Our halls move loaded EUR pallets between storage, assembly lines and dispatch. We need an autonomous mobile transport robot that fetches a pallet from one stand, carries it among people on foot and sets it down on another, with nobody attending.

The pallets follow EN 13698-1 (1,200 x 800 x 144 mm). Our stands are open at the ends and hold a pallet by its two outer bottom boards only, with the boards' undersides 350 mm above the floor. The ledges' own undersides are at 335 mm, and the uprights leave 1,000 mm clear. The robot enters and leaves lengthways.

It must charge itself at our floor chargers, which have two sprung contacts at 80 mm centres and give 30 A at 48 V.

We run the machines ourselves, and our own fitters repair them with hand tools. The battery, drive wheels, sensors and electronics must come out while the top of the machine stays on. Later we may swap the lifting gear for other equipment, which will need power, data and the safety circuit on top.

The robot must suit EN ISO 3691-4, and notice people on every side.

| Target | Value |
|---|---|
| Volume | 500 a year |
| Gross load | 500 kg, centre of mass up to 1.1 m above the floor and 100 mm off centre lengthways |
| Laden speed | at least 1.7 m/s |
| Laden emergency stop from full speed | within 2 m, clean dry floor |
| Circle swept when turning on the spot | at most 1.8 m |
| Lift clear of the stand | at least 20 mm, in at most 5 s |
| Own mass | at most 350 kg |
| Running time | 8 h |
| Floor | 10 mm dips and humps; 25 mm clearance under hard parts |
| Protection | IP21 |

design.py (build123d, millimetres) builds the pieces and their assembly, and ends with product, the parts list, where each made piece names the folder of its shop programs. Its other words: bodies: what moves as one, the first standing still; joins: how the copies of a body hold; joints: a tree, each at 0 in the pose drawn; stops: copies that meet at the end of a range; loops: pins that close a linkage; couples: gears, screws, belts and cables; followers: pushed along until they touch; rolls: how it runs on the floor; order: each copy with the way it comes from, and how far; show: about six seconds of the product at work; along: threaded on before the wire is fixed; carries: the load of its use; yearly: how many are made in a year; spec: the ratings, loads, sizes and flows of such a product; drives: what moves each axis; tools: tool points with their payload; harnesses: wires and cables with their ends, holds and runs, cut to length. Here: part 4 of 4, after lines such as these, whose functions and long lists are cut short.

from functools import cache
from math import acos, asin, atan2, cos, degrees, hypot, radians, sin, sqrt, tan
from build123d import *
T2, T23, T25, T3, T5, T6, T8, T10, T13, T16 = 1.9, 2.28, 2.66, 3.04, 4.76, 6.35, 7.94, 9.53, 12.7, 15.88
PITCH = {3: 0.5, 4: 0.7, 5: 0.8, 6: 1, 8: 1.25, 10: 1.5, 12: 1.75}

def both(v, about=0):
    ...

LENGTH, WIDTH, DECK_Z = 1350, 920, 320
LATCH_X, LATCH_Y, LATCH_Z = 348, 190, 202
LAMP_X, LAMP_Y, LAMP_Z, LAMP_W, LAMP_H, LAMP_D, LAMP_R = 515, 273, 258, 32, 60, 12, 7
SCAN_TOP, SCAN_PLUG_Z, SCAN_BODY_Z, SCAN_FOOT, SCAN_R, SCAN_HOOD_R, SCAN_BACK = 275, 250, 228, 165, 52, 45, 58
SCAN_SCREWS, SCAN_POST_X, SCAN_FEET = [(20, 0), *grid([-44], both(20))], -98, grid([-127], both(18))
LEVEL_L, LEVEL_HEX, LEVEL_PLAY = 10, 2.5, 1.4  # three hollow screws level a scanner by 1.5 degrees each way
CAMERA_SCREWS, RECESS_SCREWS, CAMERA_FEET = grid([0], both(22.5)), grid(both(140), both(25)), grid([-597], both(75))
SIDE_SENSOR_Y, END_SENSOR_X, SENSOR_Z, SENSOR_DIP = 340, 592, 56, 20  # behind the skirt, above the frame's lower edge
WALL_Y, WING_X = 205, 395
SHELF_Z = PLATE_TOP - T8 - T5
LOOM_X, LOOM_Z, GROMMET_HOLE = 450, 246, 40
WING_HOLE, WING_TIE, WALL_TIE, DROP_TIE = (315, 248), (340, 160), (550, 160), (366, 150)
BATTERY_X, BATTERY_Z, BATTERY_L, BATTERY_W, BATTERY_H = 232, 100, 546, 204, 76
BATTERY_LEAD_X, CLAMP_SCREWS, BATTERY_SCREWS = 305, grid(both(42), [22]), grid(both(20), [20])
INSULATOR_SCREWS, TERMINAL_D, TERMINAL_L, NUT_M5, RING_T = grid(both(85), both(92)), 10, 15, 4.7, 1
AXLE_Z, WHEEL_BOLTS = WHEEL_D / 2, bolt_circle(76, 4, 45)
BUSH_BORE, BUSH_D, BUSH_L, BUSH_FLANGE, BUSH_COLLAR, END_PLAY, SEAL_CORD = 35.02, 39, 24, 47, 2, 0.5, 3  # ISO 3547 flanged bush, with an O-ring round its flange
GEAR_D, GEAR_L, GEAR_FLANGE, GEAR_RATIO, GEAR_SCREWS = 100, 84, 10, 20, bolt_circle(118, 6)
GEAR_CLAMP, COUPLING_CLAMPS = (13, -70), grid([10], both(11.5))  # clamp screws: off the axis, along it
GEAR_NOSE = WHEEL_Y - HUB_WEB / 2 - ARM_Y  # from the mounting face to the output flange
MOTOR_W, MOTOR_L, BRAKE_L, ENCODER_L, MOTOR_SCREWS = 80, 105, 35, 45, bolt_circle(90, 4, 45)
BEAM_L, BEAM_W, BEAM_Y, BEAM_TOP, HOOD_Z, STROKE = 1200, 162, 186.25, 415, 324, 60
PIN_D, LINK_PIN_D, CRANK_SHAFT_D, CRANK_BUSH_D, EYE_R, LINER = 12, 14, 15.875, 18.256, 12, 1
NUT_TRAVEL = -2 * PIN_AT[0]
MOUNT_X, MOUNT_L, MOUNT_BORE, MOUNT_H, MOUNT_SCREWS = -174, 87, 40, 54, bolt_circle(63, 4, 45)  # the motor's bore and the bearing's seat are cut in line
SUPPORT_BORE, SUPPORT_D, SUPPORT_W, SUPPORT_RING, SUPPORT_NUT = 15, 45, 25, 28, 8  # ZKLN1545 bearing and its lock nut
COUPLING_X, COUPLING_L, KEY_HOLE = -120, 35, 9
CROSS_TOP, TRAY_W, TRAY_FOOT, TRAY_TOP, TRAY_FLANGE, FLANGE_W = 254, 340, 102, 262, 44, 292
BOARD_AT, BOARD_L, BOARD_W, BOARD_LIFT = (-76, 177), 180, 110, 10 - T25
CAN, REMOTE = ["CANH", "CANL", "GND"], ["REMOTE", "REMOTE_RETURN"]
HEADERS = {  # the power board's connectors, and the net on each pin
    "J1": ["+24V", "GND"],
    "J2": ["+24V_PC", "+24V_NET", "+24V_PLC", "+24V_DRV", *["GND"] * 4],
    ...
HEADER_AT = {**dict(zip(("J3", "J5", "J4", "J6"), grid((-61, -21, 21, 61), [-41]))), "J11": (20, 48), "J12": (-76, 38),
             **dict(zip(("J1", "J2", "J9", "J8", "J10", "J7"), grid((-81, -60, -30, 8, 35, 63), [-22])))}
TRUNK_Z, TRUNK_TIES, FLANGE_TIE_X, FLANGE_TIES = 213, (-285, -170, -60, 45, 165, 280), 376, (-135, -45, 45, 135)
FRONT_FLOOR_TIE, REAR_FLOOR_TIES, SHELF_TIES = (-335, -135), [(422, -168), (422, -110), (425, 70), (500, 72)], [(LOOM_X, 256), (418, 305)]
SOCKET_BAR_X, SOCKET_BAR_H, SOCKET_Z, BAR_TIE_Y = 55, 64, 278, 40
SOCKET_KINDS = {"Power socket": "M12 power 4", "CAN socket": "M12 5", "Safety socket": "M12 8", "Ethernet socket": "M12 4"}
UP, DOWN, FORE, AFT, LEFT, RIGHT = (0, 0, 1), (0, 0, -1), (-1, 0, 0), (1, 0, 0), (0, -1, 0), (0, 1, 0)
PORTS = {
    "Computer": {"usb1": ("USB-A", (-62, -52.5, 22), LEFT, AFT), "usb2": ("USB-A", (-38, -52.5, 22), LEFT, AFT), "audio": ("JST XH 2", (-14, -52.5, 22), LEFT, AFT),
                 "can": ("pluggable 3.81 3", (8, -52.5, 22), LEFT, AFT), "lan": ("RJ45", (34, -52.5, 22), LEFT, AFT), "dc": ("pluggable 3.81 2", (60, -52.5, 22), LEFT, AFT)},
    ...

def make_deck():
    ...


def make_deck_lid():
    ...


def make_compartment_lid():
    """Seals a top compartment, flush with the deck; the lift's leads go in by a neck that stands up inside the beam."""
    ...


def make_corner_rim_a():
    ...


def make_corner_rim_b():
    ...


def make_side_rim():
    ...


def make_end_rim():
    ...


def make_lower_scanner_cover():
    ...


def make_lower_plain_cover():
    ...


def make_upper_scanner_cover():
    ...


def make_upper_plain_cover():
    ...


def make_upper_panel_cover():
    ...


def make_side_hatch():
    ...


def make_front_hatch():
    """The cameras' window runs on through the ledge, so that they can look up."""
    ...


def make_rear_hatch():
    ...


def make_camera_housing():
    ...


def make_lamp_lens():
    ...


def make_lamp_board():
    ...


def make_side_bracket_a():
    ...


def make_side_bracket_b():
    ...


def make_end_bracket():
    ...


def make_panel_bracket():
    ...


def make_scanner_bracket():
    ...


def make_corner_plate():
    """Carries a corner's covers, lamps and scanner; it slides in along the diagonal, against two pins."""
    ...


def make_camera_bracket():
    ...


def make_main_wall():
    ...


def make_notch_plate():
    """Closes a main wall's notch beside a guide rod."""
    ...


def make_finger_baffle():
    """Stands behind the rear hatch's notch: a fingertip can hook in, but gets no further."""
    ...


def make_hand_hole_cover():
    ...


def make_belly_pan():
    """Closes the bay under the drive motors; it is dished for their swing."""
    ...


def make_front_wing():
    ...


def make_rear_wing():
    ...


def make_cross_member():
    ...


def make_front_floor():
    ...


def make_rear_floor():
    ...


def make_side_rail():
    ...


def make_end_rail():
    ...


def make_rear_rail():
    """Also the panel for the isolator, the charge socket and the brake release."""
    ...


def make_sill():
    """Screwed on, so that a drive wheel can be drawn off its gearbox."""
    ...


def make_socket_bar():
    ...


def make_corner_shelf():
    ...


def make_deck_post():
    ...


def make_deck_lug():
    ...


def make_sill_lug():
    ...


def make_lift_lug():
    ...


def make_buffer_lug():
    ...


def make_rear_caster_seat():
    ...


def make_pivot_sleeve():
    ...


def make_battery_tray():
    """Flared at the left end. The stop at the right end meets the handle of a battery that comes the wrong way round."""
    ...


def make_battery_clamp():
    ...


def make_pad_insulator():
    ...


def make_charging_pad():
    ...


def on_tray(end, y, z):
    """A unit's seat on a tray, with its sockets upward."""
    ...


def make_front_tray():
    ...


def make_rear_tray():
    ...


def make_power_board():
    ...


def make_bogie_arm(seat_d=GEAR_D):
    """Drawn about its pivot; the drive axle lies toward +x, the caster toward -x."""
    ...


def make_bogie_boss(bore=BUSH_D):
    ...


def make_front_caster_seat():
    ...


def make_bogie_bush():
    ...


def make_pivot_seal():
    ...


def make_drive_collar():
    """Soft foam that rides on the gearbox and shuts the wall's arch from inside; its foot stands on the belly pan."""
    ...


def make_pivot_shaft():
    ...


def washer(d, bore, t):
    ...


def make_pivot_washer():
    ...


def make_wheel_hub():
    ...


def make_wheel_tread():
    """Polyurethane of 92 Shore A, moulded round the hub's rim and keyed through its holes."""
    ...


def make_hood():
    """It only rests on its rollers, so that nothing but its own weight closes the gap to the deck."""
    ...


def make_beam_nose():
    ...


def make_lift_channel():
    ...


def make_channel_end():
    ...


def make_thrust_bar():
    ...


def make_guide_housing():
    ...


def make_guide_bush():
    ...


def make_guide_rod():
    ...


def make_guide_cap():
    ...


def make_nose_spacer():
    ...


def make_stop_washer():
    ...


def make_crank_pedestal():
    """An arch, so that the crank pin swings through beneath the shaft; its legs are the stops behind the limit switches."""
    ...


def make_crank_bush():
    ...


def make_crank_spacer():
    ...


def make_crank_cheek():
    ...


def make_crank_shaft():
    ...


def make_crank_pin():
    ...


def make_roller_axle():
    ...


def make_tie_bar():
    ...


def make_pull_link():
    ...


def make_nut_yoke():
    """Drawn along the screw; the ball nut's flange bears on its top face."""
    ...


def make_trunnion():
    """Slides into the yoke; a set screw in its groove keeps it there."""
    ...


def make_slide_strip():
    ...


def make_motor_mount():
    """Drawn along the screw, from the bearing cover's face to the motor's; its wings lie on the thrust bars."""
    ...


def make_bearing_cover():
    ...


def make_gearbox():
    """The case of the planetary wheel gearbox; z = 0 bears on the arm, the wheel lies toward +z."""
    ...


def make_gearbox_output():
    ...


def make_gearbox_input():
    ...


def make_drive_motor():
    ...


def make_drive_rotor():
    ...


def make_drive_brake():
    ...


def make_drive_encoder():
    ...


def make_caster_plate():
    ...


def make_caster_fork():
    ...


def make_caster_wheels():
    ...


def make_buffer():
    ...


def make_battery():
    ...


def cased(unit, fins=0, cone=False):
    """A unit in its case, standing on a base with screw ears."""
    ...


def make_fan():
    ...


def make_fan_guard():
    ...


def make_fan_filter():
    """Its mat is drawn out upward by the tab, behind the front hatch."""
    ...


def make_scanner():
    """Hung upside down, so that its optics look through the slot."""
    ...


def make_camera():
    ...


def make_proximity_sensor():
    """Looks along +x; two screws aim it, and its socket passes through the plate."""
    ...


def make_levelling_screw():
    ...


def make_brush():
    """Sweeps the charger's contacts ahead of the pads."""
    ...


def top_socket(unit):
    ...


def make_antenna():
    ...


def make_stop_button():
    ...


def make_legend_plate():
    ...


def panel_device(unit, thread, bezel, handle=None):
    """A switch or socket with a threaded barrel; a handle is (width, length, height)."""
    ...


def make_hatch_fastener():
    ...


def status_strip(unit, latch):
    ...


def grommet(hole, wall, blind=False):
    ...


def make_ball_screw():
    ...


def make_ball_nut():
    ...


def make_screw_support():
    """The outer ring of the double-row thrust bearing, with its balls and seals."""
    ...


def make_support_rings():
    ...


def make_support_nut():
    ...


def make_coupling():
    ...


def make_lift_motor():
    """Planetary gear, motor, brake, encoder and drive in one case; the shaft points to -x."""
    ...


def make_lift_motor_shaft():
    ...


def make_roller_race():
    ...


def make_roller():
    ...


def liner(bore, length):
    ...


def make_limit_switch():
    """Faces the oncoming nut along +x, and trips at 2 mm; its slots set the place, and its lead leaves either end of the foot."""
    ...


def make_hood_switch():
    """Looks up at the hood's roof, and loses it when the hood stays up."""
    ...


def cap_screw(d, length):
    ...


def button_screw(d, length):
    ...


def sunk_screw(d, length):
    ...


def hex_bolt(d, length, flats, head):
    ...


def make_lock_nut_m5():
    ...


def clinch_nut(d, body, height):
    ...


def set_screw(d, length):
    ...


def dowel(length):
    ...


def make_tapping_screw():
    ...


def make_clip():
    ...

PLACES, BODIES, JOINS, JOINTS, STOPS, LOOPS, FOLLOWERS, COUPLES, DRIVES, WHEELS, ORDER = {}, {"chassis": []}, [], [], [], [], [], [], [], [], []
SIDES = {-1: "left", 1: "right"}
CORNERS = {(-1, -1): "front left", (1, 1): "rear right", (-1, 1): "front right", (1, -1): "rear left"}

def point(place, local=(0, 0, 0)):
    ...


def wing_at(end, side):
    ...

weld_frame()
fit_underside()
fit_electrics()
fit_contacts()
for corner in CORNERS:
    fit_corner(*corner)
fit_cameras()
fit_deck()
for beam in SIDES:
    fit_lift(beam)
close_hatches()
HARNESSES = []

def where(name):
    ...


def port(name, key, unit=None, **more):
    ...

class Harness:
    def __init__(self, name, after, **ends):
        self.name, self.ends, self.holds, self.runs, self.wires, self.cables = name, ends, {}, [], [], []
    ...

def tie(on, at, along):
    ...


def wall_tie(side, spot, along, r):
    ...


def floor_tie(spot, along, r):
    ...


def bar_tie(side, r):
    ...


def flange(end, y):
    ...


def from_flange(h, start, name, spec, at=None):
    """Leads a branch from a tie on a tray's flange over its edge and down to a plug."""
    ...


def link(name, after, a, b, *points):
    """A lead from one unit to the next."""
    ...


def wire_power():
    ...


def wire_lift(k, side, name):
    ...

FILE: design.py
def wire_corner(h, k, end, side):
    """One corner's branch: its lamps, stop button, status strip and proximity sensors, and a scanner or an antenna.
    A strip's lead has a service loop: its hatch is set on the floor 200 mm off, and the M8 plug is undone there."""
    at, header, scanner = lambda x, y, z: (end * x, side * y, z), f"J{k + 2}", end == side
    shelf, through_wall = f"Corner shelf-{1 + (end > 0) + 2 * (side > 0)}", lambda dx, dz: at(LOOM_X + dx, WALL_Y + 3, LOOM_Z + dz)
    trunk, arch = flange(end, side * FLANGE_TIES[-1]), at(400, 172, CROSS_TOP + 18)  # bare cables arch over the cross member's edge
    inner = h.run(trunk, f"inner{k}", tie(shelf, at(*SHELF_TIES[0], SHELF_Z + T5 + 5), RIGHT), at(410, 168, 270), through_wall(0, -9), cover="braid")
    outer = h.run(inner, f"outer{k}", tie(shelf, at(*SHELF_TIES[1], SHELF_Z + T5 + 3), RIGHT), at(432, 280, 218), cover="braid")
    h.run(inner, f"end{k}", {"board": f"Lamp board-{2 * k}", "ref": "J1"}, at(472, 274, 226), at(515, 256, 234), at(590, LAMP_Y, 250))
    h.run(outer, f"side{k}", {"board": f"Lamp board-{2 * k - 1}", "ref": "J1"}, at(432, 338, 236), at(490, 375, 250), at(510, 398, LAMP_Z))
    h.run(outer, f"stop{k}", port(f"Stop button-{k}", "contacts"), at(424, 342, 246))
    wall = h.run(trunk, f"wall{k}", wall_tie(side, (end * WALL_TIE[0], WALL_TIE[1]), UP, 3), at(420, 165, 282), at(485, 180, 250), at(540, 198, 205), cover="braid")
    h.run(wall, f"floor{k}", port(f"Proximity sensor-{2 * k}", "signal", keyed="printed sleeve"), at(585, 182, 100))
    wing = h.run(inner, f"wing{k}", tie(wing_at(end, side), at(WING_X - 3.5, *WING_TIE), UP), at(442, 298, 238), at(WING_X + 3, *WING_HOLE), at(372, 328, 220), cover="braid")
    h.run(wing, f"flank{k}", port(f"Proximity sensor-{2 * k - 1}", "signal", keyed="printed sleeve"), at(372, SIDE_SENSOR_Y, 85))
    if scanner:
        h.run(wing, f"strip{k}", port(f"Side status strip-{k}", "in", exit=DOWN), at(368, 348, 105), at(338, 346, 66), at(310, 342, 105))
        h.run(trunk, f"scanner{k}", port(f"Scanner-{k}", "safety", keyed="A-coded"), arch, through_wall(7, 5), at(484, 256, SCAN_PLUG_Z))
        bow = [at(420, 165, 270)] if end < 0 else [at(405, 95, 296), at(442, 130, 292)]
        h.run(trunk, f"scanlan{k}", port(f"Scanner-{k}", "lan", keyed="D-coded"), *bow, through_wall(-6, 5), at(468, 266, SCAN_PLUG_Z))
        h.cable("8x0.25 cable", 6.3, f"scan{k}", f"scanner{k}", ("+24V_SCAN", f"OSSD{k}A", "GND", f"OSSD{k}B", *[f"FIELD{k}{pair}{n}" for pair in "AB" for n in (1, 2)]), amps=0.3)
        h.cable("Cat6 cable", 5, ("lan5", "lan3")[k - 1], f"scanlan{k}")
    else:
        h.run(wall, f"strip{k}", port(f"End status strip-{k - 2}", "in", exit=(0, -side, 0)), at(555, 180, 128), at(558, 115, 128), at(558, 92, 165))
        h.run(trunk, f"aerial{k}", {"on": f"Antenna-{k - 2}", "by": "lead", "at": point(where(f"Antenna-{k - 2}"), (0, -10 * side, 13)), "out": (0, -side, 0)}, arch, through_wall(7, 3))
        h.cable("coax", 2.8, f"ant{k - 2}", f"aerial{k}")
    nets = HEADERS[header]
    h.pair((nets[0], f"{nets[1]}>SINK"), header, f"side{k}", SIGNAL, 0.04)
    h.pair((nets[2], f"{nets[3]}>SINK"), header, f"end{k}", SIGNAL, 0.04, (3, 4))
    for name, first, amps in (("strip", 5, 0.3), ("flank", 8, 0.02), ("floor", 11, 0.02)):
        h.cable("3x0.14 cable", 3, header, f"{name}{k}", nets[first - 1:first + 2], range(first, first + 3), amps=amps)


def wire_controls():
    """The trunk runs along the front tray, the right wall and the rear tray; the power loom keeps to the left wall."""
    h = Harness("Main loom", "@rear left corner")
    on_flange = lambda end, radii: [(flange(end, y), tie(f"{'Rear' if end > 0 else 'Front'} tray-1", (end * FLANGE_TIE_X, y, TRAY_TOP + r), RIGHT)) for y, r in zip(FLANGE_TIES, radii)]
    trunk = [*on_flange(-1, (7.5, 9, 10, 10.5)), *[(f"tie{k}", wall_tie(1, (x, TRUNK_Z), AFT, 12)) for k, x in enumerate(TRUNK_TIES, 1)], *reversed(on_flange(1, (9, 9, 11.5, 12)))]
    h.holds.update(trunk[:1])
    for (start, _), (to, spec) in zip(trunk, trunk[1:]):
        h.run(start, to, spec, cover="braid")
    for start, unit, prefix, keys in (("front2", "Computer", "pc", ["audio"]), ("front3", "Computer", "pc", ["can", "dc"]), ("front3", "Router", "", ["lan5"]),
                                      ("front4", "Router", "", ["ant1", "dc", "lan1", "lan2", "lan3", "ant2"]),
                                      ("rear4", "Safety PLC", "", ["lan", "scan1", "scan2", "speed1", "speed2", "aux"]), ("rear3", "Safety PLC", "", ["in", "out"])):
        for key in keys:
            from_flange(h, start, prefix + key, port(f"{unit}-1", key))
    for start, refs in (("rear3", ("J2", "J3", "J5", "J9")), ("rear2", ("J4", "J8")), ("rear1", ("J6", "J7", "J10"))):
        for ref in refs:
            u, v = HEADER_AT[ref]
            from_flange(h, start, ref, {"board": "Power board-1", "ref": ref}, point(on_tray(1, *BOARD_AT).location, (u, v - 22, 75 + v)))
    for k, (end, side) in enumerate(CORNERS, 1):
        wire_corner(h, k, end, side)
    h.run("front3", "drive", port("Drive controller-1", "io"), (-405, 5, 292), (-470, 15, 275), (-505, 25, 190), cover="braid")
    h.run("tie1", "speaker", port("Loudspeaker-1", "in"), (-262, 175, 188), (-315, 180, 150))
    h.run("rear3", "bay1", floor_tie(REAR_FLOOR_TIES[2], AFT, 4), (350, 10, 262), (362, 45, 160), (385, 68, 66), cover="braid")
    h.run("bay1", "bay2", floor_tie(REAR_FLOOR_TIES[3], AFT, 3.5), cover="braid")
    for start, name, unit in (("bay2", "k1", "Contactor-1"), ("bay2", "k2", "Contactor-2"), ("bay1", "k3", "Contactor-3"), ("bay1", "precharge", "Precharge relay-1")):
        h.run(start, name, port(unit, "coil", keyed="printed sleeve"))
    h.run("wing4", "bms", port("Battery-1", "can"), (378, -350, 122), (340, -356, 120))
    h.run("tie4", "bar", bar_tie(-1, 5), (0, 155, 218), (10, 70, 235), (28, 5, 268), cover="braid")
    for name, unit, reach in (("top1", "CAN socket-1", 0), ("topsafe", "Safety socket-1", 16)):
        h.run("bar", name, port(unit, "inner", keyed="printed sleeve"), (15, -72 + reach / 2, SOCKET_Z), (-40 - reach, -70, SOCKET_Z), (-58 - reach, -98 - reach, SOCKET_Z))
    h.run("tie3", "top2", port("CAN socket-2", "inner", keyed="printed sleeve"), (-100, 165, 248))
    h.run("tie2", "toplan", port("Ethernet socket-1", "inner", keyed="D-coded"), (-100, 188, 252))

    for pin, (to, pins, amps) in enumerate((("pcdc", (1, 2), 1.5), ("dc", (1, 2), 0.3), ("out", (1, 2), 2.2), ("drive", (7, 6), 0.2)), 1):
        h.pair((HEADERS["J2"][pin - 1], "GND"), "J2", to, "AWG20", amps, (pin, pin + 4), pins)
    h.pair(("AUDIO+", "AUDIO-"), "pcaudio", "speaker", SIGNAL, 0.8)
    for k, side in enumerate(SIDES, 1):
        h.run(f"wall{2 * k - 1}", f"fan{k}", port(f"Fan-{k}", "dc"))
        h.pair(("+24V_AUX", f"FAN{k}"), "J9", f"fan{k}", SIGNAL, 0.1, (2 * k - 1, 2 * k))
    for k, (to, pins) in enumerate((("pccan", (1, 2, 3)), ("drive", (1, 2, 3)), ("top1", CAN_PINS), ("top2", CAN_PINS))):
        h.cable(*CAN_CABLE, "J8", to, CAN, range(3 * k + 1, 3 * k + 4), pins, colours=CAN_COLOURS)
    h.cable(*CAN_CABLE, "J10", "bms", CAN, pins_b=CAN_PINS, colours=CAN_COLOURS)
    for a, b in (("lan", "lan2"), ("toplan", "lan1")):
        h.cable("Cat6 cable", 5, a, b)

    # The safety circuit
    for channel, first, colour in (("A", 1, "yellow"), ("B", 3, "orange")):
        pins = [f"in.{first}", *[f"stop{k}.{first + n}" for k in (1, 3, 2, 4) for n in (0, 1)], f"in.{first + 1}"]
        h.wires += [[f"STOP_{channel}{n}", a, b, f"{SIGNAL} {colour}", 0.01] for n, (a, b) in enumerate(zip(pins[::2], pins[1::2]))]
    mirrors = (("in.7", "k1.3"), ("k1.4", "k2.3"), ("k2.4", "in.8"), ("in.13", "k3.3"), ("k3.4", "in.14"))
    h.wires += [[f"MIRROR{n}", a, b, f"{SIGNAL} violet", 0.01] for n, (a, b) in enumerate(mirrors)]
    for k, side in enumerate(SIDES, 1):
        h.pair((f"COIL{k}", "GND"), "out", f"k{k}", SIGNAL, 0.17, (2 * k + 1, 2 * k + 2))
        h.run("tie2", f"encoder{k}", port(f"Drive encoder-{k}", "safe", keyed="printed sleeve"), (-235 + 10 * side, 125, 200), (-185 + 10 * side, 10 + 20 * side, 145))
        h.cable("6x0.14 screened robot cable", 5, f"speed{k}", f"encoder{k}", [f"{net}{k}" for net in ("ENCODER+", "SIN", "ENCODER-", "REFSIN", "COS", "REFCOS")])
    h.pair(("STO1", "STO2"), "out", "drive", SIGNAL, 0.02, (7, 8), (4, 5), ("yellow", "orange"))
    h.pair(("BRAKE+", "BRAKE-"), "out", "drive", "AWG20", 1, (9, 10), (8, 9), ("white", "blue"))
    h.pair(("PRECHARGE", "GND"), "out", "precharge", SIGNAL, 0.02, (11, 12))
    h.pair(HEADERS["J9"][4:], "J9", "k3", SIGNAL, 0.17, (5, 6))
    h.cable("6x0.14 screened cable", 5, "aux", "topsafe", [f"TOP_{net}_{channel}" for net in ("FEED", "STOP", "SAFE") for channel in "AB"])
    h.run("rear3", "release", port("Brake release switch-1", "contacts"), (410, -10, 296), (490, -50, 275))
    h.pair(("RELEASE_FEED", "RELEASE"), "in", "release", SIGNAL, 0.01, (11, 12), colours=("white", "grey"))
    for name, piece, z in (("halt", "Halt button", 264), ("resume", "Resume button", 260), ("power", "Power button", 256), ("key", "Key switch", 242)):
        h.run("inner4", name, port(f"{piece}-1", "contacts", piece if piece in PORTS else "Push button", keyed="printed sleeve"), (515, -280, z - 12), (560, -342, z), cover="sleeve")
    h.pair(("KEY_FEED", "KEY"), "in", "key", SIGNAL, 0.01, (5, 6), colours=("white", "grey"))
    h.pair(("RESUME_FEED", "RESUME"), "in", "resume", SIGNAL, 0.01, (9, 10), colours=("white", "blue"))
    for first, to, pins in ((1, "halt", (1, 2)), (3, "halt", (3, 4)), (5, "power", (1, 2)), (7, "power", (3, 4)), (9, "resume", (3, 4)), (11, "power", (5, 6))):
        h.pair(HEADERS["J7"][first - 1:], "J7", to, SIGNAL, 0.02, (first, first + 1), pins)

    link("Patch cable", "@control tray", port("Computer-1", "lan"), port("Router-1", "lan4", keyed="printed sleeve"), (-445, -10, 272), (-445, 85, 272)).cable("Cat6 cable", 5, "a", "b")
    for k, points in enumerate(([(-525, -12, 148), (-495, -85, 225), (-455, -128, 280)], [(-515, -8, 134), (-482, -60, 215), (-455, -104, 278)]), 1):
        link(f"Camera cable {k}", "@cameras", port(f"Camera-{k}", "usb"), port("Computer-1", f"usb{k}"), *points).cable("USB cable", 3.6, "a", "b", amps=0.4)


SIGNAL, HEAVY, MAIN = "AWG24", "10 mm2 silicone", "16 mm2 silicone"
CAN_CABLE, CAN_PINS, CAN_COLOURS = ("3x0.22 screened cable", 4.2), (4, 5, 3), ("white", "blue", "black")  # M12 pins of CiA 303
MOTOR_CORES = [("U", "black", 18), ("V", "brown", 18), ("PE", "green-yellow", 0), ("BRAKE+", "white 0.5 mm2", 0.5), ("BRAKE-", "blue 0.5 mm2", 0.5), ("W", "grey", 18)]
wire_power()
wire_controls()
for number, beam in enumerate(SIDES.items(), 1):
    wire_lift(number, *beam)


def copies(piece, shape):
    return [place * shape for place in PLACES[piece]]


if __name__ == "__main__":
    assembly = Compound(children=[
        *copies("Main wall", make_main_wall()),  # Main wall
        *copies("Front floor", make_front_floor()),  # Front floor
        *copies("Rear floor", make_rear_floor()),  # Rear floor
        *copies("Cross member", make_cross_member()),  # Cross member
        *copies("Socket bar", make_socket_bar()),  # Socket bar
        *copies("Battery tray", make_battery_tray()),  # Battery tray
        *copies("Clinch nut M5", clinch_nut(5, 8.7, 2)),  # Clinch nut M5
        *copies("Pivot sleeve", make_pivot_sleeve()),  # Pivot sleeve
        *copies("Buffer lug", make_buffer_lug()),  # Buffer lug
        *copies("Notch plate", make_notch_plate()),  # Notch plate
        *copies("Finger baffle", make_finger_baffle()),  # Finger baffle
        *copies("Deck lug", make_deck_lug()),  # Deck lug
        *copies("Lift lug", make_lift_lug()),  # Lift lug
        *copies("Front wing", make_front_wing()),  # Front wing
        *copies("Rear wing", make_rear_wing()),  # Rear wing
        *copies("Rear caster seat", make_rear_caster_seat()),  # Rear caster seat
        *copies("Corner shelf", make_corner_shelf()),  # Corner shelf
        *copies("Deck post", make_deck_post()),  # Deck post
        *copies("Dowel 6x10", dowel(10)),  # Dowel 6x10
        *copies("Sill lug", make_sill_lug()),  # Sill lug
        *copies("Clinch nut M6", clinch_nut(6, 11, 4)),  # Clinch nut M6
        *copies("Sill", make_sill()),  # Sill
        *copies("Cap screw M8x16", cap_screw(8, 16)),  # Cap screw M8x16
        *copies("Side rail", make_side_rail()),  # Side rail
        *copies("End rail", make_end_rail()),  # End rail
        *copies("Rear rail", make_rear_rail()),  # Rear rail
        *copies("Bogie arm", make_bogie_arm()),  # Bogie arm
        *copies("Bogie boss", make_bogie_boss()),  # Bogie boss
        *copies("Front caster seat", make_front_caster_seat()),  # Front caster seat
        *copies("Bogie bush", make_bogie_bush()),  # Bogie bush
        *copies("Pivot seal", make_pivot_seal()),  # Pivot seal
        *copies("Drive collar", make_drive_collar()),  # Drive collar
        *copies("Gearbox", make_gearbox()),  # Gearbox
        *copies("Gearbox output", make_gearbox_output()),  # Gearbox output
        *copies("Gearbox input", make_gearbox_input()),  # Gearbox input
        *copies("Cap screw M8x25", cap_screw(8, 25)),  # Cap screw M8x25
        *copies("Drive motor", make_drive_motor()),  # Drive motor
        *copies("Drive rotor", make_drive_rotor()),  # Drive rotor
        *copies("Drive brake", make_drive_brake()),  # Drive brake
        *copies("Drive encoder", make_drive_encoder()),  # Drive encoder
        *copies("Cap screw M4x12", cap_screw(4, 12)),  # Cap screw M4x12
        *copies("Cap screw M6x20", cap_screw(6, 20)),  # Cap screw M6x20
        *copies("Wheel hub", make_wheel_hub()),  # Wheel hub
        *copies("Wheel tread", make_wheel_tread()),  # Wheel tread
        *copies("Hex bolt M10x25", hex_bolt(10, 25, 16, 6.4)),  # Hex bolt M10x25
        *copies("Caster plate", make_caster_plate()),  # Caster plate
        *copies("Caster fork", make_caster_fork()),  # Caster fork
        *copies("Caster wheels", make_caster_wheels()),  # Caster wheels
        *copies("Cap screw M10x20", cap_screw(10, 20)),  # Cap screw M10x20
        *copies("Buffer", make_buffer()),  # Buffer
        *copies("Pivot shaft", make_pivot_shaft()),  # Pivot shaft
        *copies("Pivot washer", make_pivot_washer()),  # Pivot washer
        *copies("Hex bolt M12x25", hex_bolt(12, 25, 18, 7.5)),  # Hex bolt M12x25
        *copies("Set screw M8x10", set_screw(8, 10)),  # Set screw M8x10
        *copies("Proximity sensor", make_proximity_sensor()),  # Proximity sensor
        *copies("Cap screw M3x25", cap_screw(3, 25)),  # Cap screw M3x25
        *copies("Brush", make_brush()),  # Brush
        *copies("Belly pan", make_belly_pan()),  # Belly pan
        *copies("Hand hole cover", make_hand_hole_cover()),  # Hand hole cover
        *copies("Drive controller", cased("Drive controller", fins=5)),  # Drive controller
        *copies("Button screw M4x8", button_screw(4, 8)),  # Button screw M4x8
        *copies("Loudspeaker", cased("Loudspeaker", cone=True)),  # Loudspeaker
        *copies("Front tray", make_front_tray()),  # Front tray
        *copies("Rear tray", make_rear_tray()),  # Rear tray
        *copies("Standoff M3x10", washer(4.2, 3, 10)),  # Standoff M3x10
        *copies("Isolator", panel_device("Isolator", 22, 44, (10, 40, 22))),  # Isolator
        *copies("Ring nut M22", washer(29, 22, 5)),  # Ring nut M22
        *copies("Charge socket", panel_device("Charge socket", 22, 36)),  # Charge socket
        *copies("Brake release switch", panel_device("Brake release switch", 22, 30, (7, 26, 16))),  # Brake release switch
        *copies("Power socket", top_socket("Power socket")),  # Power socket
        *copies("CAN socket", top_socket("CAN socket")),  # CAN socket
        *copies("Safety socket", top_socket("Safety socket")),  # Safety socket
        *copies("Ethernet socket", top_socket("Ethernet socket")),  # Ethernet socket
        *copies("Power board", make_power_board()),  # Power board
        *copies("Cap screw M3x6", cap_screw(3, 6)),  # Cap screw M3x6
        *copies("Clinch nut M4", clinch_nut(4, 7.9, 2)),  # Clinch nut M4
        *copies("Fan", make_fan()),  # Fan
        *copies("Fan guard", make_fan_guard()),  # Fan guard
        *copies("Fan filter", make_fan_filter()),  # Fan filter
        *copies("Cap screw M4x45", cap_screw(4, 45)),  # Cap screw M4x45
        *copies("Computer", cased("Computer", fins=15)),  # Computer
        *copies("Button screw M4x10", button_screw(4, 10)),  # Button screw M4x10
        *copies("Router", cased("Router")),  # Router
        *copies("Safety PLC", cased("Safety PLC")),  # Safety PLC
        *copies("Converter", cased("Converter", fins=11)),  # Converter
        *copies("Contactor", cased("Contactor")),  # Contactor
        *copies("Precharge relay", cased("Precharge relay")),  # Precharge relay
        *copies("Fuse box", cased("Fuse box")),  # Fuse box
        *copies("Button screw M5x12", button_screw(5, 12)),  # Button screw M5x12
        *copies("Battery", make_battery()),  # Battery
        *copies("Battery clamp", make_battery_clamp()),  # Battery clamp
        *copies("Wall grommet", grommet(GROMMET_HOLE, T6)),  # Wall grommet
        *copies("Blind grommet", grommet(GROMMET_HOLE, T6, blind=True)),  # Blind grommet
        *copies("Pad insulator", make_pad_insulator()),  # Pad insulator
        *copies("Charging pad", make_charging_pad()),  # Charging pad
        *copies("Countersunk screw M5x20", sunk_screw(5, 20)),  # Countersunk screw M5x20
        *copies("Lock nut M5", make_lock_nut_m5()),  # Lock nut M5
        *copies("Countersunk screw M5x30", sunk_screw(5, 30)),  # Countersunk screw M5x30
        *copies("Terminal spacer", washer(TERMINAL_D, 5.3, TERMINAL_L)),  # Terminal spacer
        *copies("Button screw M5x14", button_screw(5, 14)),  # Button screw M5x14
        *copies("Button screw M5x16", button_screw(5, 16)),  # Button screw M5x16
        *copies("Camera bracket", make_camera_bracket()),  # Camera bracket
        *copies("Camera", make_camera()),  # Camera
        *copies("Camera housing", make_camera_housing()),  # Camera housing
        *copies("Corner plate", make_corner_plate()),  # Corner plate
        *copies("Lower scanner cover", make_lower_scanner_cover()),  # Lower scanner cover
        *copies("Upper scanner cover", make_upper_scanner_cover()),  # Upper scanner cover
        *copies("Side bracket A", make_side_bracket_a()),  # Side bracket A
        *copies("Lamp board", make_lamp_board()),  # Lamp board
        *copies("Lamp lens", make_lamp_lens()),  # Lamp lens
        *copies("Tapping screw", make_tapping_screw()),  # Tapping screw
        *copies("Legend plate", make_legend_plate()),  # Legend plate
        *copies("Stop button", make_stop_button()),  # Stop button
        *copies("End bracket", make_end_bracket()),  # End bracket
        *copies("Scanner", make_scanner()),  # Scanner
        *copies("Scanner bracket", make_scanner_bracket()),  # Scanner bracket
        *copies("Levelling screw", make_levelling_screw()),  # Levelling screw
        *copies("Button screw M4x16", button_screw(4, 16)),  # Button screw M4x16
        *copies("Countersunk screw M6x12", sunk_screw(6, 12)),  # Countersunk screw M6x12
        *copies("Lower plain cover", make_lower_plain_cover()),  # Lower plain cover
        *copies("Upper plain cover", make_upper_plain_cover()),  # Upper plain cover
        *copies("Side bracket B", make_side_bracket_b()),  # Side bracket B
        *copies("Antenna", make_antenna()),  # Antenna
        *copies("Upper panel cover", make_upper_panel_cover()),  # Upper panel cover
        *copies("Panel bracket", make_panel_bracket()),  # Panel bracket
        *copies("Halt button", panel_device("Push button", 16, 19)),  # Halt button
        *copies("Ring nut M16", washer(20, 16, 4)),  # Ring nut M16
        *copies("Resume button", panel_device("Push button", 16, 19)),  # Resume button
        *copies("Power button", panel_device("Power button", 16, 19)),  # Power button
        *copies("Key switch", panel_device("Key switch", 16, 19, (3, 16, 16))),  # Key switch
        *copies("Side hatch", make_side_hatch()),  # Side hatch
        *copies("Side status strip", status_strip("Side status strip", LATCH_X)),  # Side status strip
        *copies("Hatch fastener", make_hatch_fastener()),  # Hatch fastener
        *copies("Front hatch", make_front_hatch()),  # Front hatch
        *copies("End status strip", status_strip("End status strip", LATCH_Y)),  # End status strip
        *copies("Rear hatch", make_rear_hatch()),  # Rear hatch
        *copies("Deck", make_deck()),  # Deck
        *copies("Corner rim A", make_corner_rim_a()),  # Corner rim A
        *copies("Corner rim B", make_corner_rim_b()),  # Corner rim B
        *copies("Side rim", make_side_rim()),  # Side rim
        *copies("End rim", make_end_rim()),  # End rim
        *copies("Set screw M12x8", set_screw(12, 8)),  # Set screw M12x8
        *copies("Countersunk screw M8x20", sunk_screw(8, 20)),  # Countersunk screw M8x20
        *copies("Deck lid", make_deck_lid()),  # Deck lid
        *copies("Compartment lid", make_compartment_lid()),  # Compartment lid
        *copies("Lift channel", make_lift_channel()),  # Lift channel
        *copies("Guide housing", make_guide_housing()),  # Guide housing
        *copies("Thrust bar", make_thrust_bar()),  # Thrust bar
        *copies("Channel end", make_channel_end()),  # Channel end
        *copies("Guide bush", make_guide_bush()),  # Guide bush
        *copies("Dowel 6x16", dowel(16)),  # Dowel 6x16
        *copies("Slide strip", make_slide_strip()),  # Slide strip
        *copies("Limit switch", make_limit_switch()),  # Limit switch
        *copies("Hood switch", make_hood_switch()),  # Hood switch
        *copies("Crank pin", make_crank_pin()),  # Crank pin
        *copies("Pull link", make_pull_link()),  # Pull link
        *copies("Link liner", liner(LINK_PIN_D, 6)),  # Link liner
        *copies("Crank cheek", make_crank_cheek()),  # Crank cheek
        *copies("Crank shaft", make_crank_shaft()),  # Crank shaft
        *copies("Roller axle", make_roller_axle()),  # Roller axle
        *copies("Crank pedestal", make_crank_pedestal()),  # Crank pedestal
        *copies("Crank bush", make_crank_bush()),  # Crank bush
        *copies("Crank spacer", make_crank_spacer()),  # Crank spacer
        *copies("Roller race", make_roller_race()),  # Roller race
        *copies("Roller", make_roller()),  # Roller
        *copies("Clip", make_clip()),  # Clip
        *copies("Ball screw", make_ball_screw()),  # Ball screw
        *copies("Ball nut", make_ball_nut()),  # Ball nut
        *copies("Nut yoke", make_nut_yoke()),  # Nut yoke
        *copies("Screw support", make_screw_support()),  # Screw support
        *copies("Support rings", make_support_rings()),  # Support rings
        *copies("Support nut", make_support_nut()),  # Support nut
        *copies("Bearing cover", make_bearing_cover()),  # Bearing cover
        *copies("Coupling", make_coupling()),  # Coupling
        *copies("Motor mount", make_motor_mount()),  # Motor mount
        *copies("Lift motor", make_lift_motor()),  # Lift motor
        *copies("Lift motor shaft", make_lift_motor_shaft()),  # Lift motor shaft
        *copies("Cap screw M5x20", cap_screw(5, 20)),  # Cap screw M5x20
        *copies("Cap screw M6x40", cap_screw(6, 40)),  # Cap screw M6x40
        *copies("Cap screw M6x50", cap_screw(6, 50)),  # Cap screw M6x50
        *copies("Trunnion", make_trunnion()),  # Trunnion
        *copies("Set screw M5x12", set_screw(5, 12)),  # Set screw M5x12
        *copies("Tie bar", make_tie_bar()),  # Tie bar
        *copies("Tie liner", liner(PIN_D, 12)),  # Tie liner
        *copies("Guide rod", make_guide_rod()),  # Guide rod
        *copies("Guide cap", make_guide_cap()),  # Guide cap
        *copies("Stop washer", make_stop_washer()),  # Stop washer
        *copies("Cap screw M8x20", cap_screw(8, 20)),  # Cap screw M8x20
        *copies("Cap screw M10x25", cap_screw(10, 25)),  # Cap screw M10x25
        *copies("Hood", make_hood()),  # Hood
        *copies("Beam nose", make_beam_nose()),  # Beam nose
        *copies("Nose spacer", make_nose_spacer()),  # Nose spacer
        *copies("Countersunk screw M5x16", sunk_screw(5, 16)),  # Countersunk screw M5x16
    ])

GREY, DARK, BLACK = "#565c60", "#2b2e30", "#17191b"
MADE = [
    ("mild steel S235", f"{BLACK} paint", ["Front wing", "Rear wing", "Cross member", "Front floor", "Rear floor", "Side rail", "End rail", "Rear rail", "Sill", "Sill lug",
                                           "Socket bar", "Corner shelf", "Deck post", "Deck lug", "Lift lug", "Buffer lug", "Notch plate", "Finger baffle", "Rear caster seat", "Pivot sleeve", "Battery tray",
                                           "Lift channel", "Channel end", "Thrust bar", "Guide housing", "Side bracket A", "Side bracket B", "End bracket", "Panel bracket",
                                           "Camera bracket"]),
    ("structural steel S355", f"{BLACK} paint", ["Main wall", "Bogie arm", "Bogie boss", "Front caster seat", "Hood"]),
    ("mild steel S235", "zinc steel", ["Corner plate", "Scanner bracket", "Pivot washer", "Stop washer", "Nose spacer", "Bearing cover"]),
    ("structural steel S355", "zinc steel", ["Crank cheek", "Tie bar", "Pull link", "Guide cap", "Nut yoke"]),
    ("galvanised steel DX51D", "zinc steel", ["Front tray", "Rear tray", "Battery clamp", "Belly pan", "Hand hole cover"]),
    ("alloy steel 42CrMo4", "blackened steel", ["Crank pin", "Roller axle", "Trunnion"]),
    ("steel C45", "chrome", ["Pivot shaft"]),
    ("hardened shaft steel", "steel", ["Crank shaft", "Guide rod"]),
    ("phosphor bronze", "bronze", ["Guide bush"]),
    ("copper", "nickel", ["Charging pad"]),
    ("aluminium 6061-T6", "aluminium", ["Wheel hub", "Crank pedestal", "Motor mount"]),
    ("aluminium 6061-T6", "#dcddd8 paint", ["Deck"]),
    ("aluminium 5052-H32", f"{GREY} paint", ["Side hatch", "Front hatch", "Rear hatch"]),
    ("PC-ABS", f"{GREY} plastic", ["Lower scanner cover", "Lower plain cover", "Upper scanner cover", "Upper plain cover", "Upper panel cover"]),
    ("ABS", f"{DARK} plastic", ["Corner rim A", "Corner rim B", "Side rim", "End rim"]),
    ("PC-ABS", f"{BLACK} plastic", ["Camera housing", "Beam nose"]),
    ("PC", "white plastic", ["Lamp lens"]),
    ("TPU", "#55585a plastic", ["Deck lid"]),
    ("TPU", "#dcddd8 plastic", ["Compartment lid"]),
    ("foam", "black rubber", ["Drive collar"]),
    ("acetal (POM)", "white plastic", ["Slide strip", "Crank spacer"]),
    ("acetal (POM)", "black plastic", ["Pad insulator"]),
    ("TPU", "#2c6654 rubber", ["Wheel tread"]),
    ("FR4", "green", ["Power board", "Lamp board"]),
]

def bought(name, finish, grams, threads=(), **more):
    return {"bought": name, "finish": finish, "grams": grams, **({"threads": list(threads)} if threads else {}), **more}


def tapped(d, spots, plane, depth):
    return [{"male": False, "d": d, "pitch": PITCH[d], "from": point(plane.location, (*s, 0)), "to": point(plane.location, (*s, depth))} for s in spots]


def on_axis(d, pitch, length):
    """A stud or barrel toward -z, or a nut toward +z."""
    return [{"male": length < 0, "d": d, "pitch": pitch, "from": [0, 0, 0], "to": [0, 0, length]}]


GEARBOX = "planetary wheel gearbox 20:1, two stages, sealed taper roller output bearings for 500 kg"
MOTOR = "brushless servo motor 48 V 750 W, 1.9 N m at 3800 rpm, with 24 V spring brake 3 N m, Hall sensors, 1024-line encoder and PL d sin/cos safety encoder"
CASTER = "twin-wheel swivel castor 100 mm, polyurethane, double ball race, 400 kg"
LIFT_MOTOR = "brushless gear motor 48 V 150 W 16:1, 6 N m at 180 rpm, with brake, encoder and CANopen drive"
BALL_SCREW, ROLLER = "ball screw 20 x 5 with flanged nut and machined end", "track roller bearing NATR12, 12 x 32 x 15"
SUPPORT = "sealed double-row axial angular-contact ball bearing ZKLN1545-2RS, 15 x 45 x 25, 17.9 kN dynamic, 28 kN static"
BOUGHT = {
    "Gearbox": bought(GEARBOX, "blackened steel", 3000, tapped(6, MOTOR_SCREWS, Plane.XY.offset(-GEAR_L), 13)),
    "Gearbox output": bought(GEARBOX, "steel", 2400, tapped(10, WHEEL_BOLTS, Plane.XY.offset(GEAR_NOSE), -13.5)),
    "Gearbox input": bought(GEARBOX, "steel", 200, tapped(4, [GEAR_CLAMP], Plane.XZ.offset(0.5), 10)),
    "Drive motor": bought(MOTOR, "black paint", 2000),
    "Drive rotor": bought(MOTOR, "steel", 950),
    "Drive brake": bought(MOTOR, "zinc steel", 750),
    "Drive encoder": bought(MOTOR, "black plastic", 150),
    "Caster plate": bought(CASTER, "zinc steel", 1000),
    "Caster fork": bought(CASTER, "zinc steel", 1050),
    "Caster wheels": bought(CASTER, "#8a4a22 plastic", 2000),
    "Buffer": bought("rubber buffer 40 x 20, 70 Shore A, with M8 stud and bonded face plate", "black rubber", 70, on_axis(8, 1.25, -10), material="rubber"),
    "Bogie bush": bought("PTFE-lined wrapped flanged bush 35 x 39 x 26", "bronze", 55),
    "Pivot seal": {"bought": f"ORING {BUSH_FLANGE}x{SEAL_CORD}"},
    "Battery": bought("lithium NMC battery pack 48 V 40 Ah with protection BMS and thermistors, which reports charge, current and temperature by CAN", "aluminium", 14500,
                      [t for s in both(1) for t in tapped(5, BATTERY_SCREWS, Plane.XZ.offset(s * BATTERY_L / 2), -12 * s)]),
    "Fuse box": bought("fuse box 58 V with 0 V bar and contactor link bar: fuses 80 A main, 50 A drive, 40 A pads, 25 A socket, 2 x 10 A lift, 10 A converter, 2 x 1 A time-lag precharge, 2 x 1 A voltage taps", "black plastic", 600),
    "Precharge relay": bought("precharge relay module 60 V with 22 ohm 25 W resistor, 24 V 0.5 W coil with suppressor", "black plastic", 70),
    "Contactor": bought("DC contactor 48 V 100 A, 24 V 4 W coil with suppressor, mirror contact", "light grey plastic", 380),
    "Converter": bought("DC-DC converter 48 V to 24 V 240 W, common 0 V, with remote on/off (runs while its contact is closed)", "aluminium", 550),
    "Drive controller": bought("two-channel brushless motor controller 48 V 2 x 40 A peak, CAN, safe torque off, brake pair led through to the motor sockets", "black paint", 1900),
    "Computer": bought("fanless navigation computer 24 V 35 W with CAN, inertial sensor and audio amplifier; starts when its supply comes", "dark grey paint", 1200),
    "Router": bought("dual-band wireless router 24 V 6 W, five ports", "aluminium", 320),
    "Safety PLC": bought("safety PLC 24 V 5 W with Ethernet, two-axis sin/cos speed monitor and two-pole 2 A safe brake output", "#e6c21a plastic", 550),
    "Loudspeaker": bought("boxed loudspeaker 8 ohm 5 W", "black plastic", 160),
    "Fan": bought("fan 60 x 25, 24 V 2 W", "black plastic", 60),
    "Terminal spacer": bought("tinned brass spacer 10 x 5.3 x 15", "nickel", 7),
    "Fan guard": bought("finger guard 60 x 60", "black plastic", 6),
    "Fan filter": bought("air filter cassette 60 x 60 x 10 with slide-in G3 mat", "black plastic", 14),
    "Brush": bought("nylon strip brush 140 x 21 in an angled holder", "black plastic", 35),
    "Levelling screw": bought("hollow adjusting screw M8 x 10, 4.5 bore, 10 across flats", "zinc steel", 3, on_axis(8, 1.25, LEVEL_HEX - LEVEL_L)),
    **{unit: bought(f"bulkhead feed-through socket {kind}, M22 barrel", "nickel", 40, on_axis(22, 1, -30)) for unit, kind in SOCKET_KINDS.items()},
    **{f"Dowel 6x{length}": {"bought": f"ISO2338 6x{length}"} for length in (10, 16)},
    "Scanner": bought("safety laser scanner 275 degrees, 24 V 7 W, four fields chosen by two pairs of inputs", "#101112 plastic", 1150, tapped(4, SCAN_SCREWS, Plane.XY.offset(SCAN_TOP), -10)),
    "Camera": bought("USB depth camera 90 x 25 x 25, 5 V 2 W", "#8d9296 paint", 72, tapped(3, CAMERA_SCREWS, Plane.XY, 5)),
    "Proximity sensor": bought("optical proximity sensor 28 x 14 x 18, 5 V 0.1 W, open collector", "black plastic", 15),
    "Antenna": bought("dual-band stub antenna with M6 stud and coax lead", "black plastic", 25, on_axis(6, 1, -7)),
    "Stop button": bought("emergency stop push button switch 22 mm, two NC contacts, 24 V 3 A", "#d42a26 plastic", 40, on_axis(22, 1, -36)),
    "Legend plate": bought("emergency stop backing plate 42 x 54", "#a08f48 plastic", 3),
    "Halt button": bought("lit push button switch 16 mm, red, 24 V", "#d42a26 plastic", 12, on_axis(16, 1, -24)),
    "Resume button": bought("lit push button switch 16 mm, blue, 24 V", "#2d62c4 plastic", 12, on_axis(16, 1, -24)),
    "Power button": bought("lit push button switch 16 mm, green, two NO contacts, 24 V", "#35a868 plastic", 12, on_axis(16, 1, -24)),
    "Key switch": bought("mode key switch 16 mm, 24 V", "black plastic", 25, on_axis(16, 1, -24)),
    "Isolator": bought("battery isolator switch 48 V 100 A", "#d42a26 plastic", 120, on_axis(22, 1, -36)),
    "Charge socket": bought("panel charging socket, two poles, 60 V 25 A", "black plastic", 45, on_axis(22, 1, -36)),
    "Brake release switch": bought("selector switch 22 mm, 24 V 3 A", "black plastic", 35, on_axis(22, 1, -30)),
    "Ring nut M22": bought("knurled ring nut M22x1", "black plastic", 2, on_axis(22, 1, 5)),
    "Ring nut M16": bought("knurled ring nut M16x1", "black plastic", 1, on_axis(16, 1, 4)),
    "Side status strip": bought("RGB LED light bar 660 mm with diffuser, adhesive back and M8 socket, 24 V 7 W", "#e4de72 plastic", 90),
    "End status strip": bought("RGB LED light bar 344 mm with diffuser, adhesive back and M8 socket, 24 V 4 W", "#e4de72 plastic", 50),
    "Hatch fastener": bought("panel fastener M6 with 26 mm socket head", "blackened steel", 17, on_axis(6, 1, -12)),
    "Wall grommet": bought("rubber grommet with star-slit membrane, for a 40 mm hole in 6 mm plate", "black rubber", 8, material="rubber"),
    "Blind grommet": bought("blind rubber grommet for a 40 mm hole in 6 mm plate", "black rubber", 10, material="rubber"),
    "Ball screw": bought(BALL_SCREW, "steel", 400, [{"male": True, "d": SUPPORT_BORE, "pitch": 1, "from": [MOUNT_X + SUPPORT_W - 2, 0, 0], "to": [COUPLING_X - COUPLING_L / 2, 0, 0]}]),
    "Ball nut": bought(BALL_SCREW, "steel", 350),
    "Screw support": bought(SUPPORT, "steel", 140),
    "Support rings": bought(SUPPORT, "steel", 70),
    "Support nut": bought("slotted precision lock nut M15x1, 25 x 8", "blackened steel", 18, on_axis(SUPPORT_BORE, 1, SUPPORT_NUT)),
    "Coupling": bought("bellows coupling 12/12 with clamping hubs, 10 N m", "aluminium", 70, tapped(4, COUPLING_CLAMPS, Plane.XZ.offset(0.5), 10)),
    "Lift motor": bought(LIFT_MOTOR, "dark grey paint", 1650),
    "Lift motor shaft": bought(LIFT_MOTOR, "steel", 70),
    "Limit switch": bought("inductive limit switch 24 V PNP, flush, 2 mm range, with lead", "#d9822b plastic", 15),
    "Hood switch": bought("inductive limit switch 24 V PNP, flush, 4 mm range, with lead", "#d9822b plastic", 20),
    "Roller race": bought(ROLLER, "steel", 22),
    "Roller": bought(ROLLER, "steel", 44),
    "Link liner": bought("PTFE-lined wrapped bush 14 x 16 x 6", "bronze", 2),
    "Tie liner": bought("PTFE-lined wrapped bush 12 x 14 x 12", "bronze", 4),
    "Crank bush": bought("PTFE-lined wrapped bush 5/8 x 23/32 x 5/8 inch", "bronze", 7),
    "Clip": {"bought": "DIN6799 10"},
    "Tapping screw": {"bought": "TAPPING 2.9x9.5"},
}
STANDARDS = {"Cap screw": "ISO4762", "Button screw": "ISO7380", "Countersunk screw": "ISO10642", "Hex bolt": "ISO4017", "Set screw": "ISO4026",
             "Lock nut": "ISO7040", "Clinch nut": "CLINCH", "Standoff": "STANDOFF"}
PAYLOAD = 500

product = {
    "name": "MiR500 autonomous mobile robot with EU pallet lift",
    "yearly": 500,
    "pieces": {
        **{piece: {"folder": piece.lower().replace(" ", "_"), "material": material, "finish": finish} for material, finish, pieces in MADE for piece in pieces},
        **{piece: {"bought": f"{STANDARDS[kind]} {size}", "finish": "zinc steel"} for piece in PLACES for kind, _, size in [piece.rpartition(" ")] if kind in STANDARDS and size[0] == "M"},
        **BOUGHT,
    },
    "bodies": BODIES,
    "joins": JOINS,
    "joints": JOINTS,
    "stops": STOPS,
    "loops": LOOPS,
    "followers": FOLLOWERS,
    "couples": COUPLES,
    "drives": DRIVES,
    "rolls": {"along": FORE, "wheels": WHEELS},
    "tools": [{"on": f"Hood-{k}", "at": [0, y, BEAM_TOP], "payload_kg": PAYLOAD / 2} for k, y in enumerate(both(BEAM_Y), 1)],
    "carries": [{"on": ["Hood-1", "Hood-2"], "newtons": PAYLOAD * 9.81}],
    "harnesses": HARNESSES,
    "order": ORDER,
    "show": [{"light": True, "seconds": 0.3}, {"move": {"roll": 800}, "seconds": 1.5}, {"move": {"left lift nut": NUT_TRAVEL, "right lift nut": NUT_TRAVEL}, "seconds": 3.6},
             {"move": {"roll": 650, **{f"{name} swivel": 180 for name in CORNERS.values()}}, "seconds": 0.7}, {"move": {"roll": 0}, "seconds": 1.3},
             {"move": {"left lift nut": 0, "right lift nut": 0}, "seconds": 3.6}],
    "spec": {"size": [LENGTH, WIDTH, BEAM_TOP], "grams": 301000, "volts": 48, "ip": 21, "run_hours": 8},
}
